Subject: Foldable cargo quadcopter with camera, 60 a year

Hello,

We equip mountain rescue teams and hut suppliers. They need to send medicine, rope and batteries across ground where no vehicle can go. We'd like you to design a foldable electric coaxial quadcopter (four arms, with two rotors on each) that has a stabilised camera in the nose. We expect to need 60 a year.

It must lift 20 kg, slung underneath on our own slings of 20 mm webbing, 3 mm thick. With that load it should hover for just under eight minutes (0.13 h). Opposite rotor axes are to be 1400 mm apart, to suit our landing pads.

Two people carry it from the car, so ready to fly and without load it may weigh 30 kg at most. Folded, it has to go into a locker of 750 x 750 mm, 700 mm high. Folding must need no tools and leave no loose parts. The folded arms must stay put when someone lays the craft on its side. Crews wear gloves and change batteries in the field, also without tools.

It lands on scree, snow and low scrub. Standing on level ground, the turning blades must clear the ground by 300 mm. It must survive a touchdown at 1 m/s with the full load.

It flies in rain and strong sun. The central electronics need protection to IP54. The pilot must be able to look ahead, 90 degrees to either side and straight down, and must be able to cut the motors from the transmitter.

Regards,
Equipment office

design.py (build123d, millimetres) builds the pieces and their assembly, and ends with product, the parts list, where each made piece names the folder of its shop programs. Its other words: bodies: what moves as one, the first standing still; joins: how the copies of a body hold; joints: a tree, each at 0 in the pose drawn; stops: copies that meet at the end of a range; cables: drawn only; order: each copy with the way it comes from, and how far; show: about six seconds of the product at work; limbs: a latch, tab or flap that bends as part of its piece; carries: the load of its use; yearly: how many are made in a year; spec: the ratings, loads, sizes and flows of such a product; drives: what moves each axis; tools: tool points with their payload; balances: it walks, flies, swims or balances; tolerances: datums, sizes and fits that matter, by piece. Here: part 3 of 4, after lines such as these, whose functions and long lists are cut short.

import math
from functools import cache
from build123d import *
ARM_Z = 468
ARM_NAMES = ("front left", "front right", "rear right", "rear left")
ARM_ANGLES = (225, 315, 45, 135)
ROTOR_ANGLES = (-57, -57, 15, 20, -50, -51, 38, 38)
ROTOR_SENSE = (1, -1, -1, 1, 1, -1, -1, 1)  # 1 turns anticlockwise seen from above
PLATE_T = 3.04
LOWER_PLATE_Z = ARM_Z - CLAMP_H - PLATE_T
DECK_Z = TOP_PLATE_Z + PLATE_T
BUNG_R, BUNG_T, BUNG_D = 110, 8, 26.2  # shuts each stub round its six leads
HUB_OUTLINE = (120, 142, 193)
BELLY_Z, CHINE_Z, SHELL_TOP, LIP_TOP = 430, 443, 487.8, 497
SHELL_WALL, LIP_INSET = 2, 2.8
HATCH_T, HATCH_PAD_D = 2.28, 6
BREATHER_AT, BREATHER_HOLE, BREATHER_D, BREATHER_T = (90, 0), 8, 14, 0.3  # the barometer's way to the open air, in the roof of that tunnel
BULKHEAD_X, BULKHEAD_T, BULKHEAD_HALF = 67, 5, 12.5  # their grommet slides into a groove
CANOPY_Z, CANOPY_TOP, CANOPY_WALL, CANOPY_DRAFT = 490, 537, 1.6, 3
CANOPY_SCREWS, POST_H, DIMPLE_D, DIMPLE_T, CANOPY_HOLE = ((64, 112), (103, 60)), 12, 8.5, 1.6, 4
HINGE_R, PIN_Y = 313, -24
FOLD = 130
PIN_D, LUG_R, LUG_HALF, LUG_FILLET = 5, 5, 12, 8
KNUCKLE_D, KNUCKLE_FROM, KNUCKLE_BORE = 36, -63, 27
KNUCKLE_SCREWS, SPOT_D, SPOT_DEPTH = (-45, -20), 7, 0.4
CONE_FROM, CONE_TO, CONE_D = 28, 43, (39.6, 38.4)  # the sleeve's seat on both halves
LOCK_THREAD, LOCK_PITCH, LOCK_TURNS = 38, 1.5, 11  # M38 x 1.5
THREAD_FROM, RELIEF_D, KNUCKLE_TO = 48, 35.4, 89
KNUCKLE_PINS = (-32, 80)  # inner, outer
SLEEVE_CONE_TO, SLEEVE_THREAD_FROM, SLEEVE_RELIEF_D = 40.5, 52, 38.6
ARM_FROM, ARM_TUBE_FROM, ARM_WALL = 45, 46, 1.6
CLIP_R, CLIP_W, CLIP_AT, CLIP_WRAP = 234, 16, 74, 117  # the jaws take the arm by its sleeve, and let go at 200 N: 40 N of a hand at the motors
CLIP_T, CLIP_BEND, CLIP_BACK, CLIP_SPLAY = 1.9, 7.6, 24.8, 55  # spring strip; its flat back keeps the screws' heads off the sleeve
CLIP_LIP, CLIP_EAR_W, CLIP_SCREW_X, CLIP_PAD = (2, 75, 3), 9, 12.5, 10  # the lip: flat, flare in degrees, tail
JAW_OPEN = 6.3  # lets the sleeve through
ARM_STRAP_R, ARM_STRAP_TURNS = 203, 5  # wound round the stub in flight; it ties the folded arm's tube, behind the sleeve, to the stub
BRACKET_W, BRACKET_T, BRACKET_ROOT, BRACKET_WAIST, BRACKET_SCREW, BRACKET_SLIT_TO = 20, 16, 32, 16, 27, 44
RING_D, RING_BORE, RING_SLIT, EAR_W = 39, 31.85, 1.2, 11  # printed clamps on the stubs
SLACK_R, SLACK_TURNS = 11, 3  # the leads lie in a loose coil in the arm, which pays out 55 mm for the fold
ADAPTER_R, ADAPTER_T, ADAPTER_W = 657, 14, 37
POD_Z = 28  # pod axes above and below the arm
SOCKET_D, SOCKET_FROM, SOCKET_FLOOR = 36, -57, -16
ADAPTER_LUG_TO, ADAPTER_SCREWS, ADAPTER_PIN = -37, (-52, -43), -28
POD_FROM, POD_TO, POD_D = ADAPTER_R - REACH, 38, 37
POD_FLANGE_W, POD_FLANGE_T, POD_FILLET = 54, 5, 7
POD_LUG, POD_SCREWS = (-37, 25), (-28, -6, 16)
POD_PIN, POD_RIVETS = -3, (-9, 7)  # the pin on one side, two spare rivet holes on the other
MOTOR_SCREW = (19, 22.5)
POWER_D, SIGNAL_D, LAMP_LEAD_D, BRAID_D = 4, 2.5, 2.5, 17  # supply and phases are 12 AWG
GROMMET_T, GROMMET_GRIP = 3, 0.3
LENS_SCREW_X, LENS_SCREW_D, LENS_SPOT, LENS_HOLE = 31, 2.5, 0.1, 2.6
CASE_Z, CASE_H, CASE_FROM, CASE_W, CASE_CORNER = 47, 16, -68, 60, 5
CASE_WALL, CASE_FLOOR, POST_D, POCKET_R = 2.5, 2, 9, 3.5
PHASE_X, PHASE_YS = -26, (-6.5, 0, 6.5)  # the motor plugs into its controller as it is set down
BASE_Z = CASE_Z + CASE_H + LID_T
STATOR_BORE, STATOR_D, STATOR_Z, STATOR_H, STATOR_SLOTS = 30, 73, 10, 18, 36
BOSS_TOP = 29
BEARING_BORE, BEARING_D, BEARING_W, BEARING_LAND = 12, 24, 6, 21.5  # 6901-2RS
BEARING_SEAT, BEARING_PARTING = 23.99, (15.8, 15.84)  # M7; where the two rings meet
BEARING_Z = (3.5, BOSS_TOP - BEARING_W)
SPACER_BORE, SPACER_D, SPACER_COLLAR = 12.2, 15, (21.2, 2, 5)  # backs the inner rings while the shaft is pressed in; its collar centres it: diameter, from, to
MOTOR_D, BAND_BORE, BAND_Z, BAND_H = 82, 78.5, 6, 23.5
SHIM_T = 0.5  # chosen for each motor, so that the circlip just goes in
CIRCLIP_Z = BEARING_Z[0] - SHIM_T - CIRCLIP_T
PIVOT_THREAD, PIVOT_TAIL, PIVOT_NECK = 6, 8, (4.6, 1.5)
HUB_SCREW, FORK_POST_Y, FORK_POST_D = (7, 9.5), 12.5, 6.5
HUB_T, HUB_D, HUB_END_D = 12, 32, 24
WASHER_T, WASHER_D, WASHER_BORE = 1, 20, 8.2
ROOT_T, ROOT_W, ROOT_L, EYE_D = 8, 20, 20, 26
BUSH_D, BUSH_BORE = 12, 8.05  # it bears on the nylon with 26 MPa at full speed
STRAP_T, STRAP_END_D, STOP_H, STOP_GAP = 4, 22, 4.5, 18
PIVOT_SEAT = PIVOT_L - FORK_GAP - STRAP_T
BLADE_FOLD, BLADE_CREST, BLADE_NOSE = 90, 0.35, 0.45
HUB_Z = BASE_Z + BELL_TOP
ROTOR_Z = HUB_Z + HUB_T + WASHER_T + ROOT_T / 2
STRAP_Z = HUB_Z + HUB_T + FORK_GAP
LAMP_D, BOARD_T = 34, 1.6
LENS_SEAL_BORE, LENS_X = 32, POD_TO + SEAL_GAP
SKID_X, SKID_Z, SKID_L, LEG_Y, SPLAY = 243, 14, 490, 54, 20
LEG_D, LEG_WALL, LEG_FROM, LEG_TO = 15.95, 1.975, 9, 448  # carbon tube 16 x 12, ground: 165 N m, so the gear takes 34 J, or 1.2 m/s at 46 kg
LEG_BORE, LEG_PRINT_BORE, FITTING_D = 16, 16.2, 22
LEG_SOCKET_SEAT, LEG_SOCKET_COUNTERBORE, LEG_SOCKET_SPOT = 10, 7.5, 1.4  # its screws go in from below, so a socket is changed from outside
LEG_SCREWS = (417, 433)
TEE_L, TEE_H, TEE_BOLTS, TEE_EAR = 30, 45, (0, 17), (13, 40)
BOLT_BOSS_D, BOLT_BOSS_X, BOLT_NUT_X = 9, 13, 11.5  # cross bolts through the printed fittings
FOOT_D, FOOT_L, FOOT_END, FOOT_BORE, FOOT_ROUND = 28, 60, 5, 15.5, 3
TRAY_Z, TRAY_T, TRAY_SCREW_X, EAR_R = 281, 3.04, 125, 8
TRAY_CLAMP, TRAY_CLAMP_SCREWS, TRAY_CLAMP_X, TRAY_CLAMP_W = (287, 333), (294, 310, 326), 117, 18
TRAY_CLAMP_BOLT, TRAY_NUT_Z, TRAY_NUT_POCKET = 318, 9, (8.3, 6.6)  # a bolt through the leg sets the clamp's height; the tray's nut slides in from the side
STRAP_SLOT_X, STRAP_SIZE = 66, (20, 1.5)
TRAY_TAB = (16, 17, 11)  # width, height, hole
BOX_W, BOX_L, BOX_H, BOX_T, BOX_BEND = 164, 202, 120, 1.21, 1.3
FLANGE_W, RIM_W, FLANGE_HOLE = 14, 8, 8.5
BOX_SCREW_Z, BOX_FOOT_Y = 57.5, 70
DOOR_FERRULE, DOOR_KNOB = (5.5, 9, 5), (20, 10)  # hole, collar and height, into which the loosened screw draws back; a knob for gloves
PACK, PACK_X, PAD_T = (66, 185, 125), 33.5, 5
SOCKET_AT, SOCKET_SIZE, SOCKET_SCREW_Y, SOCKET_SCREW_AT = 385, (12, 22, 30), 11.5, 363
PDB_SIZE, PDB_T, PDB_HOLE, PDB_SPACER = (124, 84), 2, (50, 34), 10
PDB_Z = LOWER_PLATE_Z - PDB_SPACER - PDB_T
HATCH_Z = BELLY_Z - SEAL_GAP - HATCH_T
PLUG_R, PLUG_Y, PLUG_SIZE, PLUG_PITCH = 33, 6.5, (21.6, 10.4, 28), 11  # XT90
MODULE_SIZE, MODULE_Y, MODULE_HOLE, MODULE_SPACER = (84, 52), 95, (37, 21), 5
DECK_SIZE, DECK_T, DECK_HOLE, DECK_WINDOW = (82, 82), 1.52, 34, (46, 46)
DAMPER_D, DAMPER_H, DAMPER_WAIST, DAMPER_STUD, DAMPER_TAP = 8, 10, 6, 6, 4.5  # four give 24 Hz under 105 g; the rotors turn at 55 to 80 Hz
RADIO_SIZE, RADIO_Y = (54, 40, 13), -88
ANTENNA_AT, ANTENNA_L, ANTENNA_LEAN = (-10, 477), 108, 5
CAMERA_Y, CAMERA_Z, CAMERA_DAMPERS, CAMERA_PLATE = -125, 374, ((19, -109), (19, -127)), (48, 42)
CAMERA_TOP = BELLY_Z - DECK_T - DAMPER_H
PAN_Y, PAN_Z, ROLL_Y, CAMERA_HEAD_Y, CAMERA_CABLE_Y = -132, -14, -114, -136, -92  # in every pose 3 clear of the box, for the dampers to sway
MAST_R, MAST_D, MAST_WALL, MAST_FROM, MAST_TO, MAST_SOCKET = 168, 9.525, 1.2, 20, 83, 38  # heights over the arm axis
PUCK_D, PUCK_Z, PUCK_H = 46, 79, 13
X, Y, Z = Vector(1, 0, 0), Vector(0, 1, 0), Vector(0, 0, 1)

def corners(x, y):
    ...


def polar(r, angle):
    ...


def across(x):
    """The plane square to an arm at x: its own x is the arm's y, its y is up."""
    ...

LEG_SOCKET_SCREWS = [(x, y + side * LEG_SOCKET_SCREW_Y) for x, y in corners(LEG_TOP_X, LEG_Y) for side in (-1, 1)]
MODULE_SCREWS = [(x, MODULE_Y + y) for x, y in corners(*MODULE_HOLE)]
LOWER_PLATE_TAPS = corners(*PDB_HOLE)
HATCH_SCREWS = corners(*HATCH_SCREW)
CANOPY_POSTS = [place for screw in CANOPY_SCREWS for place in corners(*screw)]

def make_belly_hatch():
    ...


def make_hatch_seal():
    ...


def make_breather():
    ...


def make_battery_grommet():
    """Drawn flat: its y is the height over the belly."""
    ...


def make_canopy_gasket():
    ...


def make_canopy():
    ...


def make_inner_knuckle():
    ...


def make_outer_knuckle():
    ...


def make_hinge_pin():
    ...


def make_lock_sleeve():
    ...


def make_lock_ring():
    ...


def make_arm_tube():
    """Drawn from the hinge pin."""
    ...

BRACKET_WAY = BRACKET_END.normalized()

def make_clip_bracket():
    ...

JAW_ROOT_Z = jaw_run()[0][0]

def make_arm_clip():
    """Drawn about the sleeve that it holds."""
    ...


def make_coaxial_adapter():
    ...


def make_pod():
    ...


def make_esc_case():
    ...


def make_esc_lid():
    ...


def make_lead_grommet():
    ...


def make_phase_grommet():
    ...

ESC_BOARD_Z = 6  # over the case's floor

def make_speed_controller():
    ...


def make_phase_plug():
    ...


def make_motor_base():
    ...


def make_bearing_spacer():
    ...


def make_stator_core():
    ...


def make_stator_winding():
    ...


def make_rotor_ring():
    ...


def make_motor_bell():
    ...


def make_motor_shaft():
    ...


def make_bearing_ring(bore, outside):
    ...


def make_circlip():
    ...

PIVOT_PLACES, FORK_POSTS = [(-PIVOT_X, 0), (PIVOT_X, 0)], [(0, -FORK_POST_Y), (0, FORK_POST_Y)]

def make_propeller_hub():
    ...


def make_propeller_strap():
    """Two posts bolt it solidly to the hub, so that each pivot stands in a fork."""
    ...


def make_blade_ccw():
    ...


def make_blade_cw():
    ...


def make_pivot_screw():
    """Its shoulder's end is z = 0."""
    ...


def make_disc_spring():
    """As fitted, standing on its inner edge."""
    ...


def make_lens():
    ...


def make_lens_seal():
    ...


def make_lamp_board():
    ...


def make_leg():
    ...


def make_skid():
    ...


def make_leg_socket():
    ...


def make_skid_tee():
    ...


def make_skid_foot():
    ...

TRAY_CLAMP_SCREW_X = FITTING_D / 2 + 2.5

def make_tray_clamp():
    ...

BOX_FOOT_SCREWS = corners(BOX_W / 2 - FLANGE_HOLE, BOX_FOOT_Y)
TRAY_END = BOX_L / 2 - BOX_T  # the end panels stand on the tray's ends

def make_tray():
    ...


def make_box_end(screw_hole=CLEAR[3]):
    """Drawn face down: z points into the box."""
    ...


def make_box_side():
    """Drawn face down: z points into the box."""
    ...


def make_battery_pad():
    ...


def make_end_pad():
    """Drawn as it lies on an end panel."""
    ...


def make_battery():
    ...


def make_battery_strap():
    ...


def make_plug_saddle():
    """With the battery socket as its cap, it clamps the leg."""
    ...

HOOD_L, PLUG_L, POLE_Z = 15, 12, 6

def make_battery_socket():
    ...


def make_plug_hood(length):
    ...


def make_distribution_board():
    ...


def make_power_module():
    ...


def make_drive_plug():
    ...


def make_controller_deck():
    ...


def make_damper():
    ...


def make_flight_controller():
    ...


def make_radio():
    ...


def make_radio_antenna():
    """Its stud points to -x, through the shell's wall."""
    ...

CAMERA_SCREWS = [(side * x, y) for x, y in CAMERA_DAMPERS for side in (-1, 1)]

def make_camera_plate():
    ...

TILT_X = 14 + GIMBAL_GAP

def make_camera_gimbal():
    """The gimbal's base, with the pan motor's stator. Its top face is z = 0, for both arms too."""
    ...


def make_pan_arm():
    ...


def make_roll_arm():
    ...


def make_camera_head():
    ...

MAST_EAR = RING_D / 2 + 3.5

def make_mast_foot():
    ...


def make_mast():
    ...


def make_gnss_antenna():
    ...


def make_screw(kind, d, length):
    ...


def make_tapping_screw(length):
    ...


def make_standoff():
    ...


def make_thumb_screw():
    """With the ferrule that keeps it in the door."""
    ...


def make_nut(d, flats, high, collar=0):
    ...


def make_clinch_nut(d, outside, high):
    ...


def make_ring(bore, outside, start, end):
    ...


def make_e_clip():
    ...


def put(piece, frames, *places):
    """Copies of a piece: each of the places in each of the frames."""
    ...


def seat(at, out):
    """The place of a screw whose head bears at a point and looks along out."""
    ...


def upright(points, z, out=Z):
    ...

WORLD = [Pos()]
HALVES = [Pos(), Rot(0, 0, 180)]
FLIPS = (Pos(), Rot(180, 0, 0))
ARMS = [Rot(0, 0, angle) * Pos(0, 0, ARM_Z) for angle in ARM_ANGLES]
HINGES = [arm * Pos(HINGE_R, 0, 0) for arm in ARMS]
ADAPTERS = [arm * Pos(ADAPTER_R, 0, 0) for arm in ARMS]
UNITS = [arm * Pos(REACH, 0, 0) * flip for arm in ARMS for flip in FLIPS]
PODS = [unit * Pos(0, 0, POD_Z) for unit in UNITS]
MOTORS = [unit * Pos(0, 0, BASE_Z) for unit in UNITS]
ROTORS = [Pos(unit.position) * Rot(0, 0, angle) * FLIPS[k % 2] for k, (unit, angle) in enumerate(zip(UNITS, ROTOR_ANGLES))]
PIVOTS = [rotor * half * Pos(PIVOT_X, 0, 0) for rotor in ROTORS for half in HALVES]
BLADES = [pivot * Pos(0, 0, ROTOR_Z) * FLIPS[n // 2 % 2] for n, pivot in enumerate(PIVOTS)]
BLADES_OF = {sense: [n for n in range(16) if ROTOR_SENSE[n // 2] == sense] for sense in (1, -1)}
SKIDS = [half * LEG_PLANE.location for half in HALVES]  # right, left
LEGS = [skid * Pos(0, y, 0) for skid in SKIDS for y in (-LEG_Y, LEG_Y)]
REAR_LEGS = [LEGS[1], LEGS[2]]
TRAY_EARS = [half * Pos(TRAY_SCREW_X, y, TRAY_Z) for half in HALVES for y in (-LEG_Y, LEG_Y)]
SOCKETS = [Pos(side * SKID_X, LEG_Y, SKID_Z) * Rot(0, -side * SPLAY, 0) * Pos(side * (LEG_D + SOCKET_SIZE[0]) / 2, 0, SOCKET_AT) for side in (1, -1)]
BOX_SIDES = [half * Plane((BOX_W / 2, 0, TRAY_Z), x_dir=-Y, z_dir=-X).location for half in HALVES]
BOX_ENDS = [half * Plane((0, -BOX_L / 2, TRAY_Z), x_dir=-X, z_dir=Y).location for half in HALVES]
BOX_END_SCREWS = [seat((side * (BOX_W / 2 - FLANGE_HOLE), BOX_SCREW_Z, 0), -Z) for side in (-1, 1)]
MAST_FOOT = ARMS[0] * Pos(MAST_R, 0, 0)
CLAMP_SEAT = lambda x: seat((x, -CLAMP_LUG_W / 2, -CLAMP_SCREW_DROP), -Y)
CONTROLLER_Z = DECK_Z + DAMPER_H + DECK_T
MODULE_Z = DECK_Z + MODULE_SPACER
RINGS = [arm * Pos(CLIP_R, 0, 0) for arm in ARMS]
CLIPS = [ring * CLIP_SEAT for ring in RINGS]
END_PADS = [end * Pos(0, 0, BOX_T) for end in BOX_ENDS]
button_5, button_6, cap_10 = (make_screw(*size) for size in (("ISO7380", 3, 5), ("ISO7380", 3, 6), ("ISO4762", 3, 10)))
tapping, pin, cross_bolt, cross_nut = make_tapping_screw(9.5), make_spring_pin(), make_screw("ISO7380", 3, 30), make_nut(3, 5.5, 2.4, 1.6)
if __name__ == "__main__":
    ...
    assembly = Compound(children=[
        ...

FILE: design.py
        Pos(*BREATHER_AT, LOWER_PLATE_Z + PLATE_T) * make_breather(),  # Breather patch-1
        *put(make_battery_grommet(), HALVES, Pos(0, 0, BELLY_Z) * across(BULKHEAD_X).location),  # Battery grommet
        Pos(0, 0, HATCH_Z + HATCH_T) * make_hatch_seal(),  # Hatch seal-1
        Pos(0, 0, HATCH_Z) * make_belly_hatch(),  # Belly hatch-1
        *put(tapping, WORLD, *upright(HATCH_SCREWS, HATCH_Z, -Z)),  # Hatch screw
        Pos(0, 0, SHELL_TOP) * make_canopy_gasket(),  # Canopy gasket-1
        Pos(0, 0, CANOPY_Z) * make_canopy(),  # Canopy-1
        *put(make_standoff(), WORLD, *upright(CANOPY_POSTS, DECK_Z)),  # Canopy post
        *put(make_ring(3.2, 7, 0, 0.5), WORLD, *upright(CANOPY_POSTS, DECK_Z + POST_H + DIMPLE_T)),  # Sealing washer
        *put(button_6, WORLD, *upright(CANOPY_POSTS, DECK_Z + POST_H + DIMPLE_T + 0.5)),  # Canopy screw

        *put(make_inner_knuckle(), HINGES),  # Inner knuckle
        *put(button_5, HINGES, *[seat((x, side * (KNUCKLE_D / 2 - SPOT_DEPTH), 0), Y * side) for x in KNUCKLE_SCREWS for side in (-1, 1)]),  # Knuckle screw
        *put(make_hinge_pin(), HINGES, Pos(0, PIN_Y, LUG_HALF)),  # Hinge pin
        *put(make_e_clip(), HINGES, Pos(0, PIN_Y, -LUG_HALF - 0.85) * Rot(0, 0, 90)),  # Hinge pin clip
        *put(make_clip_bracket(), RINGS),  # Clip bracket
        *put(tapping, RINGS, seat(BRACKET_WAY * BRACKET_SCREW + Z * 3, Z)),  # Bracket screw
        *put(make_arm_clip(), CLIPS),  # Arm clip
        *put(tapping, CLIPS, *[seat((side * CLIP_SCREW_X, -CLIP_BACK, 0), Y) for side in (-1, 1)]),  # Arm clip screw
        *put(make_ring(RING_BORE, RING_BORE + 2 * ARM_STRAP_TURNS * STRAP_SIZE[1], 0, STRAP_SIZE[0]), ARMS, across(ARM_STRAP_R).location),  # Arm strap
        *put(make_outer_knuckle(), HINGES),  # Outer knuckle
        *put(make_lock_sleeve(), HINGES),  # Lock sleeve
        *put(make_lock_ring(), HINGES, across((ARM_FROM + THREAD_FROM) / 2).location),  # Sleeve friction ring
        *put(make_arm_tube(), HINGES),  # Arm tube
        *put(pin, HINGES, seat((KNUCKLE_PINS[1], -SOCKET_D / 2 + 0.1, 0), -Y), seat((ADAPTER_R - HINGE_R + ADAPTER_PIN, -SOCKET_D / 2 + 0.1, 0), -Y)),  # Arm tube pin
        *put(make_coaxial_adapter(), ADAPTERS),  # Coaxial adapter
        *put(cap_10, ADAPTERS, *map(CLAMP_SEAT, ADAPTER_SCREWS)),  # Adapter screw

        *put(make_pod(), PODS),  # Pod
        *put(cap_10, PODS, *map(CLAMP_SEAT, POD_SCREWS)),  # Pod screw
        *put(pin, PODS, seat((POD_PIN, -SOCKET_D / 2, 0), -Y)),  # Pod pin
        *put(make_lens_seal(), PODS, across(POD_TO).location),  # Lens seal
        *put(make_lens(), PODS, across(LENS_X).location),  # Lamp lens
        *put(make_lamp_board(), PODS, across(LENS_X).location),  # Lamp board
        *put(make_screw("ISO7380", LENS_SCREW_D, 5), PODS, *[seat((LENS_SCREW_X, side * (POD_D / 2 - LENS_SPOT), 0), Y * side) for side in (-1, 1)]),  # Lens screw
        *put(make_esc_case(), UNITS, Pos(0, 0, CASE_Z)),  # ESC case
        *put(make_lead_grommet(), UNITS, Pos(0, 0, CASE_Z + CASE_FLOOR - GROMMET_T)),  # Lead grommet
        *put(make_speed_controller(), UNITS, Pos(0, 0, CASE_Z + CASE_FLOOR)),  # Speed controller
        *put(make_esc_lid(), UNITS, Pos(0, 0, CASE_Z + CASE_H)),  # ESC lid
        *put(make_phase_grommet(), UNITS, Pos(PHASE_X, 0, CASE_Z + CASE_H)),  # Phase grommet
        *put(make_screw("ISO4762", 4, 30), UNITS, *upright(corners(*MOTOR_SCREW), CASE_Z - POD_FLANGE_T, -Z)),  # Motor screw, thread lock
        *put(make_motor_base(), MOTORS),  # Motor base
        *put(make_phase_plug(), MOTORS, Pos(PHASE_X, 0, 0)),  # Phase plug
        *put(make_stator_core(), MOTORS, Pos(0, 0, STATOR_Z)),  # Motor stator
        *put(make_stator_winding(), MOTORS, Pos(0, 0, STATOR_Z)),  # Stator winding
        *put(make_bearing_ring(BEARING_PARTING[1], BEARING_D), MOTORS, *[Pos(0, 0, z) for z in BEARING_Z]),  # Bearing outer ring
        *put(make_bearing_ring(BEARING_BORE, BEARING_PARTING[0]), MOTORS, *[Pos(0, 0, z) for z in BEARING_Z]),  # Bearing inner ring
        *put(make_bearing_spacer(), MOTORS, Pos(0, 0, BEARING_Z[0] + BEARING_W)),  # Bearing spacer
        *put(make_motor_bell(), ROTORS, Pos(0, 0, BASE_Z)),  # Motor bell
        *put(make_rotor_ring(), ROTORS, Pos(0, 0, BASE_Z + BAND_Z)),  # Motor rotor
        *put(make_motor_shaft(), ROTORS, Pos(0, 0, BASE_Z)),  # Motor shaft
        *put(make_ring(BEARING_BORE + 0.1, SPACER_D, -SHIM_T, 0), MOTORS, Pos(0, 0, BEARING_Z[0])),  # Shaft shim
        *put(make_circlip(), ROTORS, Pos(0, 0, BASE_Z + CIRCLIP_Z)),  # Shaft circlip

        *put(make_propeller_hub(), ROTORS, Pos(0, 0, HUB_Z)),  # Propeller hub
        *put(make_screw("ISO4762", 3, 16), ROTORS, *upright(corners(*HUB_SCREW), HUB_Z + HUB_T)),  # Hub screw, thread lock
        *put(make_ring(WASHER_BORE, WASHER_D, 0, WASHER_T), PIVOTS, Pos(0, 0, HUB_Z + HUB_T), Pos(0, 0, ROTOR_Z + ROOT_T / 2)),  # Root washer
        *put(make_blade_ccw(), [BLADES[n] for n in BLADES_OF[1]]),  # Propeller blade CCW
        *put(make_blade_cw(), [BLADES[n] for n in BLADES_OF[-1]]),  # Propeller blade CW
        *put(make_ring(BUSH_BORE, BUSH_D, -ROOT_T / 2, ROOT_T / 2), BLADES),  # Blade bush
        *put(make_propeller_strap(), ROTORS, Pos(0, 0, STRAP_Z)),  # Hub clamp plate
        *put(make_screw("ISO4762", 3, 20), ROTORS, *upright(FORK_POSTS, STRAP_Z + STRAP_T)),  # Clamp plate screw, thread lock
        *put(make_disc_spring(), PIVOTS, Pos(0, 0, STRAP_Z) * FLIPS[1]),  # Disc spring
        *put(make_pivot_screw(), PIVOTS, Pos(0, 0, HUB_Z + HUB_T - PIVOT_SEAT)),  # Pivot screw, thread lock

        *put(make_leg_socket(), LEGS),  # Leg socket
        *put(make_screw("ISO4762", 4, 16), WORLD, *upright(LEG_SOCKET_SCREWS, LOWER_PLATE_Z - LEG_SOCKET_SEAT, -Z)),  # Leg socket screw
        *put(make_leg(), LEGS),  # Leg
        *put(make_screw("ISO7380", 3, 20), LEGS, *[seat((FITTING_D / 2 - LEG_SOCKET_SPOT, 0, z), X) for z in LEG_SCREWS]),  # Leg screw
        *put(make_tray_clamp(), LEGS),  # Tray clamp
        *put(tapping, LEGS, *[seat((TRAY_CLAMP_SCREW_X, -3, z), -Y) for z in TRAY_CLAMP_SCREWS]),  # Tray clamp screw
        *put(cross_bolt, LEGS, seat((0, -BOLT_BOSS_X, TRAY_CLAMP_BOLT), -Y)),  # Tray clamp bolt
        *put(cross_nut, LEGS, seat((0, BOLT_NUT_X, TRAY_CLAMP_BOLT), Y)),  # Tray clamp nut
        *put(make_nut(5, 8, 4.7, 1.5), TRAY_EARS, Pos(0, 0, TRAY_NUT_Z)),  # Tray nut
        *put(make_skid_tee(), LEGS),  # Skid tee
        *put(cross_bolt, LEGS, *[seat((BOLT_BOSS_X, 0, z), X) for z in TEE_BOLTS]),  # Tee bolt
        *put(cross_nut, LEGS, *[seat((-BOLT_NUT_X, 0, z), -X) for z in TEE_BOLTS]),  # Tee nut
        *put(tapping, LEGS, *[seat((-3, side * TEE_EAR[0], TEE_EAR[1]), -X) for side in (-1, 1)]),  # Tee screw
        *put(make_skid(), SKIDS),  # Skid
        *put(make_skid_foot(), SKIDS, *[seat(Y * side * (SKID_L / 2 + FOOT_END), Y * -side) for side in (-1, 1)]),  # Skid foot

        Pos(0, 0, TRAY_Z - TRAY_T) * make_tray(),  # Tray-1
        *put(make_screw("ISO7380", 5, 20), TRAY_EARS, seat(Z * -TRAY_T, -Z)),  # Tray screw
        *put(make_box_side(), BOX_SIDES),  # Box side
        *put(make_clinch_nut(3, 6.3, 1.5), BOX_SIDES, *[seat((side * BOX_FOOT_Y, BOX_T, FLANGE_HOLE), Y) for side in (-1, 1)],
             *[seat((side * (TRAY_END - BOX_T), BOX_SCREW_Z, FLANGE_HOLE), X * -side) for side in (-1, 1)]),  # Box clinch nut

        *put(button_6, WORLD, *upright(BOX_FOOT_SCREWS, TRAY_Z - TRAY_T, -Z)),  # Box foot screw
        BOX_ENDS[0] * make_box_end(),  # Box front-1
        *put(button_6, BOX_ENDS[:1], *BOX_END_SCREWS),  # Box screw, thread lock
        BOX_ENDS[0] * seat((0, TRAY_TAB[2], 0), -Z) * button_5,  # Box tab screw, thread lock-1
        BOX_ENDS[1] * make_box_end(DOOR_FERRULE[0]),  # Battery door-1
        *put(make_thumb_screw(), BOX_ENDS[1:], *BOX_END_SCREWS),  # Door thumb screw
        Pos(0, 0, TRAY_Z) * make_battery_pad(),  # Battery pad-1
        *put(make_end_pad(), END_PADS),  # Battery end pad
        *put(make_battery(), HALVES, Pos(PACK_X, 0, TRAY_Z + PAD_T)),  # Battery
        Pos(0, 0, TRAY_Z) * make_battery_strap(),  # Battery strap-1
        *put(make_plug_saddle(), REAR_LEGS, Pos(0, 0, SOCKET_SCREW_AT)),  # Connector saddle
        *put(make_battery_socket(), SOCKETS),  # Battery connector
        *put(make_plug_hood(HOOD_L), SOCKETS, Pos(0, -SOCKET_SIZE[1] / 2, 0)),  # Connector hood
        *put(make_plug_hood(PLUG_L), SOCKETS, Pos(0, SOCKET_SIZE[1] / 2, 0) * Rot(0, 0, 180)),  # Battery plug grip
        *put(make_tapping_screw(19), REAR_LEGS, *[seat((LEG_D / 2 + SOCKET_SIZE[0], side * SOCKET_SCREW_Y, SOCKET_SCREW_AT), X) for side in (-1, 1)]),  # Connector screw

        Pos(0, 0, PDB_Z) * make_distribution_board(),  # Distribution board-1
        *put(make_ring(3.2, 6, 0, PDB_SPACER), WORLD, *upright(LOWER_PLATE_TAPS, PDB_Z + PDB_T)),  # Board spacer
        *put(make_screw("ISO4762", 3, 16), WORLD, *upright(LOWER_PLATE_TAPS, PDB_Z, -Z)),  # Board screw
        *put(make_drive_plug(), ARMS, *[Pos(PLUG_R, side * PLUG_Y, PDB_Z + PDB_T - ARM_Z) for side in (1, -1)]),  # Drive plug
        Pos(0, MODULE_Y, MODULE_Z) * make_power_module(),  # Power module board-1
        *put(make_ring(3.2, 6, 0, MODULE_SPACER), WORLD, *upright(MODULE_SCREWS, DECK_Z)),  # Module spacer
        *put(cap_10, WORLD, *upright(MODULE_SCREWS, MODULE_Z + BOARD_T)),  # Module screw
        *put(make_damper(), WORLD, *upright(corners(DECK_HOLE, DECK_HOLE), DECK_Z), *upright(CAMERA_SCREWS, BELLY_Z - DECK_T, -Z)),  # Damper
        Pos(0, 0, DECK_Z + DAMPER_H) * make_controller_deck(),  # Controller deck-1
        *put(button_5, WORLD, *upright(corners(DECK_HOLE, DECK_HOLE), CONTROLLER_Z), *upright(CAMERA_SCREWS, CAMERA_TOP - 1.5, -Z)),  # Damper screw
        Pos(0, 0, CONTROLLER_Z) * make_flight_controller(),  # Flight controller-1
        Pos(0, RADIO_Y, DECK_Z) * make_radio(),  # Radio-1
        *put(make_radio_antenna(), HALVES, Pos(HUB_OUTLINE[0], -ANTENNA_AT[0], ANTENNA_AT[1])),  # Radio antenna
        *put(make_nut(6, 8, 2), HALVES, seat((HUB_OUTLINE[0] - SHELL_WALL, -ANTENNA_AT[0], ANTENNA_AT[1]), -X)),  # Antenna nut
        *put(make_ring(3, 4, -4, 0), WORLD, *upright(CAMERA_SCREWS, BELLY_Z, -Z)),  # Camera insert
        Pos(0, 0, BELLY_Z - DECK_T) * make_camera_plate(),  # Camera plate-1
        Pos(0, 0, CAMERA_TOP) * make_camera_gimbal(),  # Camera gimbal-1
        Pos(0, 0, CAMERA_TOP) * make_pan_arm(),  # Gimbal pan arm-1
        Pos(0, 0, CAMERA_TOP) * make_roll_arm(),  # Gimbal roll arm-1
        Pos(0, CAMERA_HEAD_Y, CAMERA_Z) * make_camera_head(),  # Camera head-1
        MAST_FOOT * make_mast_foot(),  # Mast foot-1
        MAST_FOOT * seat((0, MAST_EAR, 3), Z) * tapping,  # Mast foot screw-1
        MAST_FOOT * Pos(0, 0, MAST_FROM) * make_mast(),  # Mast-1
        MAST_FOOT * Pos(0, 0, PUCK_Z) * make_gnss_antenna(),  # GNSS antenna-1
    ])


# ---------------------------------------------------------------- The product
def of(name, k=0, count=1):
    """The k-th set of count copies of a piece."""
    return [f"{name}-{k * count + n + 1}" for n in range(count)]


def one(name, k=0):
    return f"{name}-{k + 1}"


def point(frame, *xyz):
    return [round(v, 2) for v in (frame * Pos(*xyz)).position]


def way(frame, *xyz):
    return [round(v, 5) for v in (frame * Pos(Vector(*xyz).normalized())).position - frame.position]


def blade(n):
    sense = ROTOR_SENSE[n // 2]
    return one("Propeller blade CCW" if sense > 0 else "Propeller blade CW", BLADES_OF[sense].index(n))


def made(name, material, finish, **more):
    return {name: {"folder": name.lower().replace(" ", "_"), "material": material, "finish": finish, **more}}


def bought(names, what, finish, material=None, grams=None, **more):
    extra = {key: value for key, value in (("material", material), ("grams", grams)) if value}
    return {name: {"bought": what, "finish": finish, **extra, **more} for name in ([names] if isinstance(names, str) else names)}


def thread(male, d, pitch, start, end):
    return {"male": male, "d": d, "pitch": pitch, "from": list(start), "to": list(end)}


AL, AL_HARD, AL_SHEET = "aluminium 6061-T6", "aluminium 7075-T6", "aluminium 5052-H32"
ANODISED, BLACK, CARBON, BRIGHT, BLACKENED = "#202126 anodised aluminium", "#1e1f23 plastic", "#2a2b30 plastic", "stainless steel", "blackened steel"
MOTOR = "frameless brushless outrunner motor 7318, 36 slots, 42 poles, 120 KV, 52 V, 3 N m rated, 8 N m peak, sensorless"
BLADE = "folding propeller blade 29 x 9.5, carbon-filled nylon, with moulded-in steel bush, sold in balanced pairs"
CAMERA = "4K camera on a three-axis gimbal, 12 V 8 W, brushless pan, roll and tilt motors with magnetic encoders"
CONNECTOR = "anti-spark battery connector pair, 2 poles, 8 mm contacts, 180 A, 300 A peak, keyed"
PIECES = {
    **made("Lower plate", AL, ANODISED), **made("Top plate", AL, ANODISED), **made("Root clamp", AL, ANODISED), **made("Arm stub", AL, ANODISED),
    **made("Hub shell", "PA12", BLACK), **made("Canopy gasket", "foam", "black foam"), **made("Canopy", "ASA", "#e8202e plastic"),
    **made("Belly hatch", AL_SHEET, ANODISED), **made("Hatch seal", "foam", "black foam"), **made("Battery grommet", "rubber EPDM", "black rubber"),
    **made("Stub bung", "rubber EPDM", "black rubber"),
    **made("Inner knuckle", AL_HARD, ANODISED),
    **made("Outer knuckle", AL_HARD, ANODISED, threads=[thread(True, LOCK_THREAD, LOCK_PITCH, (KNUCKLE_TO, 0, 0), (THREAD_FROM, 0, 0))]),
    **made("Lock sleeve", AL_HARD, ANODISED, threads=[thread(False, LOCK_THREAD, LOCK_PITCH, (KNUCKLE_TO, 0, 0), (SLEEVE_THREAD_FROM, 0, 0))]),
    **made("Hinge pin", "stainless steel 420", BRIGHT), **made("Clip bracket", "PA12", BLACK), **made("Arm clip", "stainless spring steel 301", "#1e1f23 paint"),
    **made("Coaxial adapter", AL, ANODISED), **made("Pod", AL, ANODISED),
    **made("Lamp lens", "PC", "clear"), **made("Lamp board", "FR4", "white"), **made("ESC case", AL, ANODISED), **made("ESC lid", AL, ANODISED),
    **made("Lens seal", "foam", "black foam"), **made("Lead grommet", "rubber EPDM", "black rubber"), **made("Phase grommet", "rubber EPDM", "black rubber"),
    **made("Motor base", AL, ANODISED), **made("Motor bell", AL, ANODISED), **made("Motor shaft", "stainless steel 420", BRIGHT), **made("Bearing spacer", AL_HARD, "aluminium"),
    **made("Propeller hub", AL_HARD, ANODISED), **made("Hub clamp plate", AL_HARD, ANODISED),
    **made("Leg socket", AL, ANODISED), **made("Tray clamp", "PA12", BLACK), **made("Skid tee", "PA12", BLACK), **made("Skid foot", "rubber EPDM", "black rubber"),
    **made("Tray", AL_SHEET, ANODISED), **made("Box side", AL_SHEET, ANODISED),
    **made("Box front", AL_SHEET, ANODISED, folder="box_end"), **made("Battery door", AL_SHEET, ANODISED),
    **made("Battery pad", "foam", "black foam"), **made("Battery end pad", "foam", "black foam"), **made("Connector saddle", "PA12", BLACK),
    **made("Distribution board", "FR4", "green"), **made("Power module board", "FR4", "green"),
    **made("Controller deck", AL_SHEET, ANODISED), **made("Camera plate", AL_SHEET, ANODISED), **made("Mast foot", "PA12", BLACK), **made("Mast", AL, ANODISED),

    **bought("Arm tube", "woven carbon fibre tube 31.75 x 28.55, cut to 282, ends ground to -0.05 and drilled", CARBON, "carbon fibre", 67),
    **bought("Leg", "roll-wrapped carbon fibre tube 16 x 12, ground to 15.95, cut to 439 and drilled", CARBON, "carbon fibre", 59),
    **bought("Skid", "roll-wrapped carbon fibre tube 16 x 12, ground to 15.95, cut to 490 and drilled", CARBON, "carbon fibre", 66),
    **bought(["Propeller blade CCW", "Propeller blade CW"], BLADE, "#55565e plastic", "carbon-filled PA66", 57), **bought("Blade bush", BLADE, BRIGHT, "stainless steel", 4),
    **bought("Motor stator", MOTOR, "#5c6b3c paint", "electrical steel", 290), **bought("Stator winding", MOTOR, "copper", "copper", 125),
    **bought("Motor rotor", MOTOR, "#17191b paint", "steel and NdFeB", 138),
    **bought("Speed controller", "brushless ESC, sensorless FOC, 14S, 70 A from the supply, 120 A peak in the phases, braking limited to 61 V, current telemetry, 12 V lamp output, potted",
             "#1f5a34 plastic", "FR4", 100),
    **bought("Phase plug", "motor plug, three 4 mm bullet contacts, 70 A, 120 A peak", BLACK, "PA6", 6),
    **bought("Shaft shim", "shim washer 12.1 x 15 x 0.5, from a set of 0.2 to 0.8 in steps of 0.05", "steel", "spring steel", 0.25), **bought("Sleeve friction ring", "ORING 35x2", "black rubber", "rubber NBR"),
    **bought(["Stub pin", "Arm tube pin", "Pod pin"], "slotted spring pin ISO 8752 3 x 4, stainless", BLACKENED, "stainless spring steel", 0.14),
    **bought(["Bearing outer ring", "Bearing inner ring"], "BEARING 6901", "steel"),
    **bought("Shaft circlip", "shaft circlip DIN 471 12 x 1, groove 11.5 x 1.1", BLACKENED, "spring steel", 0.5, flexible=True),
    **bought("Root washer", "thrust washer 8.2 x 20 x 1, ptfe on a stainless steel back", BLACK, "stainless steel", 1.8), **bought("Sealing washer", "NYLON M3", BLACK),
    **bought("Disc spring", "conical spring washer 16 x 8.2 x 0.4, free 0.9, drawn as fitted at 0.6, 140 N", BRIGHT, "stainless spring steel", 0.45),
    **bought("Pivot screw, thread lock", "low-head shoulder screw 8 x 18, M6 x 8, 12.9", BRIGHT, "alloy steel 12.9", 12.5,
             threads=[thread(True, PIVOT_THREAD, 1, (0, 0, -PIVOT_NECK[1]), (0, 0, -PIVOT_TAIL))]),
    **bought("Canopy post", "brass hexagon pillar M3, 12 high, stud 6 and tapped hole", "brass", "brass", 2.7,
             threads=[thread(True, 3, 0.5, (0, 0, 0), (0, 0, -6)), thread(False, 3, 0.5, (0, 0, POST_H), (0, 0, POST_H - 6))]),
    **bought("Breather patch", "self-adhesive vent membrane 14 x 0.3, water-repellent polyester mesh, 8 open, 65 rayl, IP54", BLACK, "PET", 0.05),
    **bought("Battery", "lithium polymer battery 14S, splash-proof, 51.8 V, 10 Ah, 25 C, 50 C peak, with thermistor and a protection board that only warns in flight", "#18181a plastic", "lithium polymer", 3050),
    **bought("Battery strap", "hook-and-loop battery strap 20 x 640", "black fabric", "fabric", 16, flexible=True),
    **bought("Arm strap", "hook-and-loop strap 20 x 620 with a sewn eye", "black fabric", "fabric", 16, flexible=True),
    **bought("Battery connector", CONNECTOR, "#d9954f plastic", "PA6", 34), **bought(["Connector hood", "Battery plug grip"], CONNECTOR, "#44454d plastic", "PA6", 4),
    **bought("Drive plug", "XT90 connector pair, keyed, upright board socket and plug, 90 A", "yellow plastic", "PA6", 15),
    **bought("Flight controller", "flight controller, 5 V 2 W, two supply inputs, three IMUs, barometer, eight motor outputs, arming interlock, programmable mixer", "#8d9096 plastic", "PC", 90),
    **bought("Radio", "2.4 GHz control and video air unit, 12 V 8 W, with kill-switch channel", "#3a3c42 plastic", "PC", 60),
    **bought("Radio antenna", "2.4 GHz blade antenna, bulkhead stud M6 x 0.75", BLACK, "TPU", 9, threads=[thread(True, 6, 0.75, (0, 0, 0), (-8, 0, 0))]),
    **bought("Antenna nut", "panel nut M6 x 0.75, 8 across flats", "brass", "brass", 0.5, threads=[thread(False, 6, 0.75, (0, 0, 0), (0, 0, 2))]),
    **bought("GNSS antenna", "GNSS receiver and compass, 5 V 0.5 W, 46 mm puck", "#ece8f0 plastic", "ASA", 30),
    **bought("Camera gimbal", CAMERA, "#2c2d33 plastic", "PC", 28), **bought(["Gimbal pan arm", "Gimbal roll arm"], CAMERA, "#2c2d33 plastic", "PC", 18),
    **bought("Camera head", CAMERA, "#2c2d33 plastic", "PC", 33),
    **bought("Damper", "silicone gel buffer mount 8 x 10 M3, 0.6 N/mm, stud 6 mm and tapped hole", "black rubber", "silicone", 1.4,
             threads=[thread(True, 3, 0.5, (0, 0, 0), (0, 0, -DAMPER_STUD)), thread(False, 3, 0.5, (0, 0, DAMPER_H), (0, 0, DAMPER_H - DAMPER_TAP))]),
    **bought("Door thumb screw", "captive panel screw M3, sprung, with clinch ferrule for a 5.5 hole in 1.2 sheet, nylon knob 20 x 10 and a nylon locking patch", BLACK, "PA6", 7,
             threads=[thread(True, 3, 0.5, (0, 0, -BOX_T), (0, 0, -5))]),
    **bought("Board spacer", "round spacer M3 x 10, bore 3.2, outside 6, nylon", "white plastic", "PA6", 0.2),
    **bought("Module spacer", "round spacer M3 x 5, bore 3.2, outside 6, nylon", "white plastic", "PA6", 0.15),
    **bought("Clamp bolt", "ISO4762 M4x50", BRIGHT), **bought("Motor screw, thread lock", "ISO4762 M4x30", BLACKENED), **bought("Leg socket screw", "ISO4762 M4x16", BRIGHT),
    **bought(["Adapter screw", "Module screw"], "ISO4762 M3x10", BRIGHT), **bought("Pod screw", "ISO4762 M3x10", BLACKENED),
    **bought(["Hub screw, thread lock", "Board screw"], "ISO4762 M3x16", BRIGHT), **bought("Clamp plate screw, thread lock", "ISO4762 M3x20", BRIGHT),
    **bought(["Knuckle screw", "Box tab screw, thread lock", "Damper screw"], "ISO7380 M3x5", BRIGHT), **bought("Lens screw", "ISO7380 M2.5x5", BRIGHT),
    **bought(["Canopy screw", "Box foot screw", "Box screw, thread lock"], "ISO7380 M3x6", BRIGHT),
    **bought("Leg screw", "ISO7380 M3x20", BRIGHT), **bought(["Tee bolt", "Tray clamp bolt"], "ISO7380 M3x30", BRIGHT), **bought("Tray screw", "ISO7380 M5x20", BRIGHT),
    **bought(["Shell screw", "Hatch screw", "Bracket screw", "Arm clip screw", "Tray clamp screw", "Tee screw", "Mast foot screw"], "TAPPING 2.9x9.5", BRIGHT),
    **bought("Connector screw", "TAPPING 2.9x19", BRIGHT),
    **bought(["Tee nut", "Tray clamp nut"], "ISO10511 M3", BRIGHT), **bought("Plate clinch nut", "CLINCH M4", BRIGHT), **bought("Box clinch nut", "CLINCH M3", BRIGHT),
    **bought("Tray nut", "ISO7040 M5", BRIGHT), **bought("Camera insert", "INSERT M3x4", "brass"), **bought("Hinge pin clip", "DIN6799 4", BRIGHT),
}

ROTOR_NAMES = [f"{arm} {level} rotor" for arm in ARM_NAMES for level in ("upper", "lower")]
BLADE_NAMES = [f"{rotor.removesuffix(' rotor')} blade {n}" for rotor in ROTOR_NAMES for n in (1, 2)]
PARK_ANGLE, STOW_ANGLE = 102, 84
PARKED = [(ARM_ANGLES[k // 2] + PARK_ANGLE - angle) % 360 for k, angle in enumerate(ROTOR_ANGLES)]
BLADES_STOWED = {name: STOW_ANGLE if n % 2 == 0 else -STOW_ANGLE for n, name in enumerate(BLADE_NAMES)}
UNLOCKED = 360 * LOCK_TURNS
OFF_THREAD = 360 * math.ceil((KNUCKLE_TO - SLEEVE_THREAD_FROM) / LOCK_PITCH)

JAWS = [[f"{arm} clip {level} jaw" for level in ("upper", "lower")] for arm in ARM_NAMES]

BODIES, JOINTS, STOPS, JOINS, LIMBS = {"frame": ["Lower plate-1"], "pan arm": ["Gimbal pan arm-1"], "roll arm": ["Gimbal roll arm-1"], "camera": ["Camera head-1"]}, [], [], [], []
for i, arm in enumerate(ARM_NAMES):
    BODIES[f"{arm} arm"] = [one(name, i) for name in ("Outer knuckle", "Sleeve friction ring", "Arm tube", "Coaxial adapter")] + of("Adapter screw", i, 2) + of("Arm tube pin", i, 2)
    BODIES[f"{arm} sleeve"] = of("Lock sleeve", i)
    LIMBS += [{"name": jaw, "of": one("Arm clip", i), "box": [[-CLIP_W, -32, min(side * JAW_ROOT_Z, side * 40)], [CLIP_W, 32, max(side * JAW_ROOT_Z, side * 40)]],
               "at": point(CLIPS[i], 0, -CLIP_BACK - CLIP_T / 2, side * JAW_ROOT_Z), "axis": way(CLIPS[i], side, 0, 0), "range": [0, JAW_OPEN]} for jaw, side in zip(JAWS[i], (1, -1))]
    stowed = {f"{arm} lock": UNLOCKED, **dict.fromkeys(JAWS[i], JAW_OPEN),
              **{ROTOR_NAMES[k]: PARKED[k] for k in range(2 * i - 2, 2 * i + 2)}, **{name: BLADES_STOWED[name] for name in BLADE_NAMES[4 * i:4 * i + 4]}}
    JOINTS += [{"name": f"{arm} fold", "type": "hinge", "on": "frame", "moves": f"{arm} arm", "at": point(HINGES[i], 0, PIN_Y, 0), "axis": [0, 0, -1], "range": [0, FOLD], "after": stowed,
                "holds_by": [one("Lock sleeve", i), one("Inner knuckle", i)]},
               {"name": f"{arm} lock", "type": "screw", "on": f"{arm} arm", "moves": f"{arm} sleeve", "at": point(HINGES[i], CONE_FROM, 0, 0), "axis": way(ARMS[i], 1, 0, 0),
                "pitch": LOCK_PITCH, "range": [0, OFF_THREAD], "comes_out": True, "holds_by": [one("Sleeve friction ring", i), one("Lock sleeve", i)]}]
    STOPS += [{"joint": f"{arm} fold", "at": 0, "between": [one("Outer knuckle", i), one("Inner knuckle", i)]},
              {"joint": f"{arm} fold", "at": FOLD, "between": [one("Lock sleeve", i), one("Arm clip", i)]}]
    JOINS += [[one(a, i), one(b, i), how] for a, b, how in (("Root clamp", "Arm stub", "clamp"), ("Inner knuckle", "Arm stub", "glue"), ("Clip bracket", "Arm stub", "clamp"), ("Stub bung", "Arm stub", "press"), ("Arm strap", "Arm stub", "tie"),
                                                           ("Outer knuckle", "Arm tube", "glue"), ("Coaxial adapter", "Arm tube", "clamp"), ("Tray clamp", "Leg", "clamp"), ("Skid tee", "Leg", "clamp"))]
    JOINS += [[one("Skid foot", i), one("Skid", i // 2), "press"]]
    JOINS += [[pin, one(name, i), "press"] for pin, name in zip(of("Stub pin", i, 2) + of("Arm tube pin", i, 2), ("Root clamp", "Inner knuckle", "Outer knuckle", "Coaxial adapter"))]
    JOINS += [[one("Camera insert", i), "Hub shell-1", "press"]]  # melted in
for k, rotor in enumerate(ROTOR_NAMES):
    arm = f"{ARM_NAMES[k // 2]} arm"
    BODIES[arm] += [one(name, k) for name in ("Pod", "Pod pin", "Lens seal", "Lamp lens", "Lamp board", "ESC case", "Lead grommet", "Speed controller", "ESC lid", "Phase grommet",
                                              "Motor base", "Phase plug", "Motor stator", "Stator winding")]
    BODIES[arm] += of("Pod screw", k, 3) + of("Lens screw", k, 2) + of("Motor screw, thread lock", k, 4) + of("Bearing outer ring", k, 2)
    BODIES[rotor] = [one(name, k) for name in ("Motor bell", "Motor rotor", "Motor shaft", "Bearing spacer", "Shaft shim", "Shaft circlip", "Propeller hub", "Hub clamp plate")]
    BODIES[rotor] += of("Bearing inner ring", k, 2) + of("Hub screw, thread lock", k, 4) + of("Root washer", k, 4) + of("Disc spring", k, 2)
    BODIES[rotor] += of("Clamp plate screw, thread lock", k, 2) + of("Pivot screw, thread lock", k, 2)
    JOINTS.append({"name": rotor, "type": "hinge", "on": arm, "moves": rotor, "at": point(MOTORS[k], 0, 0, BOSS_TOP / 2), "axis": [0, 0, 1]})
    JOINS += [[one(a, k), one(b, k), how] for a, b, how in (("Pod pin", "Pod", "press"), ("Phase plug", "Motor base", "glue"), ("Speed controller", "ESC case", "glue"), ("Motor stator", "Motor base", "glue"),
                                                           ("Motor rotor", "Motor bell", "glue"), ("Motor shaft", "Motor bell", "press"), ("Shaft circlip", "Motor shaft", "snap"),
                                                           ("Lead grommet", "ESC case", "press"), ("Phase grommet", "ESC lid", "press"), ("Lamp board", "Lamp lens", "glue"))]
    JOINS += [[one("Pod", k), one("Coaxial adapter", k // 2), "clamp"]]
    JOINS += [[one("Drive plug", k), "Distribution board-1", "solder"]]
    JOINS += [[ring, one("Motor base", k), "press"] for ring in of("Bearing outer ring", k, 2)] + [[ring, one("Motor shaft", k), "press"] for ring in of("Bearing inner ring", k, 2)]
for n, name in enumerate(BLADE_NAMES):
    BODIES[name] = [blade(n), one("Blade bush", n)]
    JOINTS.append({"name": name, "type": "hinge", "on": ROTOR_NAMES[n // 2], "moves": name, "at": point(BLADES[n], 0, 0, 0), "axis": [0, 0, 1], "range": [-BLADE_FOLD, BLADE_FOLD],
                   "holds_by": [one("Root washer", 2 * n + 1), blade(n)]})
    STOPS += [{"joint": name, "at": end, "between": [blade(n), one("Hub clamp plate", n // 2)]} for end in (-BLADE_FOLD, BLADE_FOLD)]
GIMBAL = (("camera pan", "frame", "pan arm", [0, PAN_Y, CAMERA_TOP + PAN_Z], [0, 0, 1], [-90, 90]), ("camera roll", "pan arm", "roll arm", [0, ROLL_Y, CAMERA_Z], [0, 1, 0], [-30, 30]),
          ("camera tilt", "roll arm", "camera", [TILT_X, CAMERA_HEAD_Y, CAMERA_Z], [1, 0, 0], [-20, 90]))
GIMBAL_PARTS = ["Camera gimbal-1", "Gimbal pan arm-1", "Gimbal roll arm-1", "Camera head-1"]
JOINTS += [{"name": name, "type": "hinge", "on": on, "moves": moves, "at": at, "axis": axis, "range": span} for name, on, moves, at, axis, span in GIMBAL]
JOINS += [[nut, "Lower plate-1", "press"] for nut in of("Plate clinch nut", 0, 24)]
JOINS += [[nut, one("Box side", side), "press"] for side in (0, 1) for nut in of("Box clinch nut", side, 4)]
JOINS += [[one("Connector saddle", side), one("Leg", side + 1), "clamp"] for side in (0, 1)] + [["Battery strap-1", one("Battery", side), "tie"] for side in (0, 1)]
JOINS += [["Canopy gasket-1", shell, "glue"] for shell in of("Hub shell", 0, 2)]
JOINS += [[screw, "Battery door-1", "press"] for screw in of("Door thumb screw", 0, 2)]
JOINS += [["Flight controller-1", "Controller deck-1", "glue"], ["Radio-1", "Top plate-1", "glue"]]  # double-sided pads, the radio's a thermal one
JOINS += [["Hub shell-1", "Hub shell-2", "glue"], ["Hatch seal-1", "Belly hatch-1", "glue"], ["Battery pad-1", "Tray-1", "glue"], ["Breather patch-1", "Lower plate-1", "glue"],
          ["Battery end pad-1", "Box front-1", "glue"], ["Battery end pad-2", "Battery door-1", "glue"],
          ["Mast foot-1", "Arm stub-1", "clamp"], ["Mast-1", "Mast foot-1", "glue"], ["GNSS antenna-1", "Mast-1", "glue"]]


# ---- Order of assembly
# Every machine screw is set with medium thread lock; the thumb screws, and those on canopy and lenses, which it would crack, have a nylon patch.
# Silicone closes the shell's seam, its collars, its small cable holes and the gaps round the leg sockets, and beds each lamp board, controller lid and phase plug,
# and the leads where they turn in the adapters.
# The sleeves' threads and cones are greased; a sleeve is home when its mouth stands 2 from the step on the knuckles. Each bell is balanced with its hub, to G 6.3, by putty under its rim.
def step(copies, frame, towards, travel):
    return {"put": [copies] if isinstance(copies, str) else copies, "from": way(frame, *towards), "travel": travel}


def first(copies):
    return {"put": [copies] if isinstance(copies, str) else copies}


def group(name, steps, frame, towards, travel):
    return [{"group": name, "steps": steps}, step(f"@{name}", frame, towards, travel)]


HOME, UP, DOWN = Pos(), (0, 0, 1), (0, 0, -1)


def motor_steps(k):
    frame = UNITS[k]
    bearing = lambda n: [one("Bearing outer ring", 2 * k + n), one("Bearing inner ring", 2 * k + n)]
    bell = [first(one("Motor bell", k)), step(one("Motor shaft", k), frame, UP, 45), step(one("Motor rotor", k), frame, DOWN, 40)]
    return [first(one("Motor base", k)), step(bearing(0), frame, DOWN, 15), step(one("Bearing spacer", k), frame, UP, 25), step(bearing(1), frame, UP, 15),
            step([one("Motor stator", k), one("Stator winding", k)], frame, UP, 30), step(one("Phase plug", k), frame, DOWN, 15),
            *group(f"bell {k + 1}", bell, frame, UP, 40), step(one("Shaft shim", k), frame, DOWN, 10), step(one("Shaft circlip", k), frame, DOWN, 10)]


def unit_steps(k):
    frame, lens_screws = UNITS[k], of("Lens screw", k, 2)
    lamp = [first(one("Lamp lens", k)), step(one("Lamp board", k), frame, (-1, 0, 0), 20), step(one("Lens seal", k), frame, (-1, 0, 0), 20)]
    return [first(one("Pod", k)), step(one("ESC case", k), frame, UP, 20), step(one("Lead grommet", k), frame, UP, 25), step(one("Speed controller", k), frame, UP, 25),
            step(one("ESC lid", k), frame, UP, 20), step(one("Phase grommet", k), frame, UP, 15),
            *group(f"motor {k + 1}", motor_steps(k), frame, UP, 20), step(of("Motor screw, thread lock", k, 4), frame, DOWN, 70),
            *group(f"lamp {k + 1}", lamp, frame, (1, 0, 0), 25), step(lens_screws[0], frame, (0, -1, 0), 15), step(lens_screws[1], frame, (0, 1, 0), 15)]


def propeller_steps(k):
    frame, washers = UNITS[k], of("Root washer", k, 4)
    return [step(one("Propeller hub", k), frame, UP, 15), step(of("Hub screw, thread lock", k, 4), frame, UP, 20), step(washers[::2], frame, UP, 10),
            *[step([blade(n), one("Blade bush", n)], frame, UP, 30) for n in (2 * k, 2 * k + 1)], step(washers[1::2], frame, UP, 15), step(of("Disc spring", k, 2), frame, UP, 10),
            step(one("Hub clamp plate", k), frame, UP, 15), step(of("Pivot screw, thread lock", k, 2), frame, UP, 30), step(of("Clamp plate screw, thread lock", k, 2), frame, UP, 25)]


def arm_steps(i):
    frame, out, side = ARMS[i], (1, 0, 0), (0, -1, 0)
    screws, pins = of("Knuckle screw", i, 4), of("Arm tube pin", i, 2)
    clip = [first(one("Clip bracket", i)), step(one("Arm clip", i), CLIPS[i], (0, 1, 0), 15), step(of("Arm clip screw", i, 2), CLIPS[i], (0, 1, 0), 55)]
    boom = [first(one("Outer knuckle", i)), step(one("Arm tube", i), frame, out, 50), step(pins[0], frame, side, 10)]
    steps = [step(one("Arm strap", i), frame, out, 110), *group(f"clip {i + 1}", clip, frame, out, 110), step(one("Bracket screw", i), frame, UP, 30), step(one("Inner knuckle", i), frame, out, 60),
             step(one("Stub pin", 2 * i + 1), frame, UP, 10), step(screws[::2], frame, side, 8), step(screws[1::2], frame, (0, 1, 0), 8),
             *group(f"boom {i + 1}", boom, frame, out, 60), step(one("Hinge pin", i), frame, UP, 40), step(one("Hinge pin clip", i), frame, side, 15),
             step(one("Sleeve friction ring", i), frame, out, 300), step(one("Lock sleeve", i), frame, out, 310), step(one("Coaxial adapter", i), frame, out, 50),
             step(pins[1], frame, side, 10), step(of("Adapter screw", i, 2), frame, side, 25)]
    for k in (2 * i, 2 * i + 1):
        steps += [*group(f"unit {k + 1}", unit_steps(k), frame, out, 110), step(one("Pod pin", k), UNITS[k], side, 15), step(of("Pod screw", k, 3), UNITS[k], side, 30)]
    return steps


def gear_steps(side):
    frame, legs = SKIDS[side], (2 * side, 2 * side + 1)
    each = lambda name, count=1: [copy for n in legs for copy in of(name, n, count)]
    skid = [first(one("Skid", side)), step(one("Skid tee", legs[0]), frame, (0, -1, 0), 220), step(one("Skid tee", legs[1]), frame, (0, 1, 0), 220),
            step(one("Skid foot", legs[0]), frame, (0, -1, 0), 60), step(one("Skid foot", legs[1]), frame, (0, 1, 0), 60)]
    clamps = [*group(f"tray clamp {legs[0] + 1}", clamp_steps(legs[0]), frame, DOWN, 340), *group(f"tray clamp {legs[1] + 1}", clamp_steps(legs[1]), frame, DOWN, 340)]
    connector = [one(name, side) for name in ("Battery connector", "Connector hood", "Battery plug grip")]
    return [step(each("Leg"), frame, DOWN, 50), step(each("Leg screw", 2), frame, (1, 0, 0), 25), *clamps,
            step(each("Tray clamp bolt"), frame, (0, -1, 0), 35), step(each("Tray clamp nut"), frame, (0, 1, 0), 10), step(each("Tray clamp screw", 3), frame, (0, -1, 0), 15),
            step(one("Connector saddle", side), frame, (-1, 0, 0), 25), step(connector, frame, (1, 0, 0), 20), step(of("Connector screw", side, 2), frame, (1, 0, 0), 25),
            *group(f"skid {side + 1}", skid, frame, DOWN, 50), step(each("Tee bolt", 2), frame, (1, 0, 0), 30), step(each("Tee nut", 2), frame, (-1, 0, 0), 10),
            step(each("Tee screw", 2), frame, (-1, 0, 0), 15)]


def clamp_steps(leg):
    return [first(one("Tray clamp", leg)), step(one("Tray nut", leg), TRAY_EARS[leg], (-1, 0, 0), 15)]


def padded(panel, end, *captive):
    return group(f"box end {end + 1}", [first(panel), *captive, step(one("Battery end pad", end), BOX_ENDS[end], UP, 15)], BOX_ENDS[end], DOWN, 20)


def box_steps():
    steps = [first("Tray-1"), step("Battery pad-1", HOME, UP, 30)]
    for side, frame in enumerate(BOX_SIDES):
        nuts = of("Box clinch nut", side, 4)
        panel = [first(one("Box side", side)), step(nuts[:2], frame, (0, 1, 0), 8), step(nuts[2], frame, (1, 0, 0), 8), step(nuts[3], frame, (-1, 0, 0), 8)]
        steps += group(f"box side {side + 1}", panel, HOME, UP, 30)
    return steps + [step(of("Box foot screw", 0, 4), HOME, DOWN, 12), *padded("Box front-1", 0), step([*of("Box screw, thread lock", 0, 2), "Box tab screw, thread lock-1"], HOME, (0, -1, 0), 12)]


def shell_steps(half):
    frame = HALVES[half]
    inserts = [step(of("Camera insert", 0, 4), HOME, DOWN, 10)] if half == 0 else []
    return [first(one("Hub shell", half)), *inserts, step(one("Radio antenna", 1 - half), frame, (-1, 0, 0), 15), step(one("Antenna nut", 1 - half), frame, (1, 0, 0), 15)]


DAMPERS, DAMPER_SCREWS, PLATE_NUTS = of("Damper", 0, 8), of("Damper screw", 0, 8), of("Plate clinch nut", 0, 24)
ORDER = [
    first("Lower plate-1"), step(PLATE_NUTS[:16], HOME, DOWN, 8), step(PLATE_NUTS[16:], HOME, UP, 8), step("Breather patch-1", HOME, UP, 8),
    *group("front shell", shell_steps(0), HOME, DOWN, 80), *group("rear shell", shell_steps(1), HOME, DOWN, 80), step(of("Shell screw", 0, 8), HOME, UP, 60),
    *[step(of("Leg socket", side, 2), SKIDS[side], DOWN, 30) for side in (0, 1)], step(of("Leg socket screw", 0, 8), HOME, DOWN, 50), step(of("Root clamp", 0, 4), HOME, UP, 60),
    *[s for i in range(4) for s in group(f"stub {i + 1}", [first(one("Arm stub", i)), step(one("Stub bung", i), ARMS[i], (-1, 0, 0), 65)], ARMS[i], (1, 0, 0), 100)],
    step(of("Stub pin", 0, 8)[::2], HOME, UP, 10),
    step("Top plate-1", HOME, UP, 20), step(of("Clamp bolt", 0, 16), HOME, UP, 65), step(of("Board spacer", 0, 4), HOME, DOWN, 25),
    *group("distribution", [first("Distribution board-1"), step(of("Drive plug", 0, 8), HOME, UP, 10)], HOME, DOWN, 60), step(of("Board screw", 0, 4), HOME, DOWN, 25),
    step(of("Battery grommet", 0, 2), HOME, DOWN, 25), *group("hatch", [first("Belly hatch-1"), step("Hatch seal-1", HOME, UP, 10)], HOME, DOWN, 25), step(of("Hatch screw", 0, 4), HOME, DOWN, 15),
    *gear_steps(0), *gear_steps(1), *group("box", box_steps(), HOME, DOWN, 420), step(of("Tray screw", 0, 4), HOME, DOWN, 15),
    step("Camera plate-1", HOME, (0, -1, 0), 50), step(DAMPERS[4:], HOME, DOWN, 12), step(GIMBAL_PARTS, HOME, (0, -1, 0), 50), step(DAMPER_SCREWS[4:], HOME, DOWN, 10),
    step("Mast foot-1", ARMS[0], (1, 0, 0), 150), step("Mast foot screw-1", HOME, UP, 30), step("Mast-1", HOME, UP, 25), step("GNSS antenna-1", HOME, UP, 15),
    *[s for i in range(4) for s in arm_steps(i)],
    step(of("Module spacer", 0, 4), HOME, UP, 15), step("Power module board-1", HOME, UP, 15), step(of("Module screw", 0, 4), HOME, UP, 15), step(DAMPERS[:4], HOME, UP, 20),
    step("Controller deck-1", HOME, UP, 15), step(DAMPER_SCREWS[:4], HOME, UP, 12), step("Flight controller-1", HOME, UP, 15), step("Radio-1", HOME, UP, 35),
    step(of("Canopy post", 0, 8), HOME, UP, 20), step("Canopy gasket-1", HOME, UP, 35), step("Canopy-1", HOME, UP, 35),
    step(of("Sealing washer", 0, 8), HOME, UP, 20), step(of("Canopy screw", 0, 8), HOME, UP, 20),
    *[s for k in range(8) for s in propeller_steps(k)],
    step(of("Battery", 0, 2), HOME, (0, 1, 0), 200), {"put": ["Battery strap-1"], "in_place": "threaded"},
    *padded("Battery door-1", 1, step(of("Door thumb screw", 0, 2), BOX_ENDS[1], DOWN, 12)),
]


# ---- Cables
def via(body, frame, at, towards):
    return [body, point(frame, *at), way(frame, *towards)]


def cable(d, colour, *through):
    return {"d": d, "finish": f"{colour} rubber", "through": list(through)}


def slack_coil(body, arm, y, z, start, end):
    """A lead's quarter turns along the arm's tube, which it enters and leaves at y, z."""
    quarters, phase = 4 * SLACK_TURNS, math.degrees(math.atan2(z, y))
    rise = (end - start) / quarters
    return [via(body, arm, (start + n * rise, *polar(SLACK_R, phase + 90 * n)), (rise, *polar(SLACK_R * math.pi / 2, phase + 90 * n + 90))) for n in range(1, quarters)]


BRAID_FROM, COIL_FROM, COIL_TO = HINGE_R - 30, HINGE_R + ARM_FROM + 15, ADAPTER_R - 48


def drive_cable(k, d, colour, start, lane, rise, end_x):
    """From the hub through bung, hinge, arm, adapter and pod to the underside of unit k's speed controller."""
    i, level, out = k // 2, (1, -1)[k % 2], (1, 0, 0)
    arm, unit, body = ARMS[i], UNITS[k], f"{ARM_NAMES[k // 2]} arm"
    along = lambda name, r: via(name, arm, (r, level * lane, level * rise), out)
    return cable(d, colour, *start, along("frame", BUNG_R - 10), along("frame", BUNG_R + 20), along("frame", BRAID_FROM),
                 along(body, COIL_FROM), *slack_coil(body, arm, level * lane, level * rise, COIL_FROM, COIL_TO), along(body, COIL_TO), along(body, ADAPTER_R - 26),
                 via(body, unit, (POD_FROM - 7.5, lane, 15), (1, 0, 1.2)), via(body, unit, (POD_FROM + 14, lane, POD_Z - 3), out), via(body, unit, (end_x - 15, lane, POD_Z - 3), out),
                 via(body, unit, (end_x, lane, POD_Z + 12), UP), via(body, unit, (end_x, lane, CASE_Z + CASE_FLOOR + ESC_BOARD_Z), UP))


def braid(i):
    """A stiff braided sleeve keeps an arm's six leads together across the hinge, off its edges and out from between its tongues."""
    return {"d": BRAID_D, "finish": "black fabric", "through": [via("frame", ARMS[i], (BRAID_FROM, 0, 0), (1, 0, 0)), via(f"{ARM_NAMES[i]} arm", ARMS[i], (COIL_FROM, 0, 0), (1, 0, 0))]}
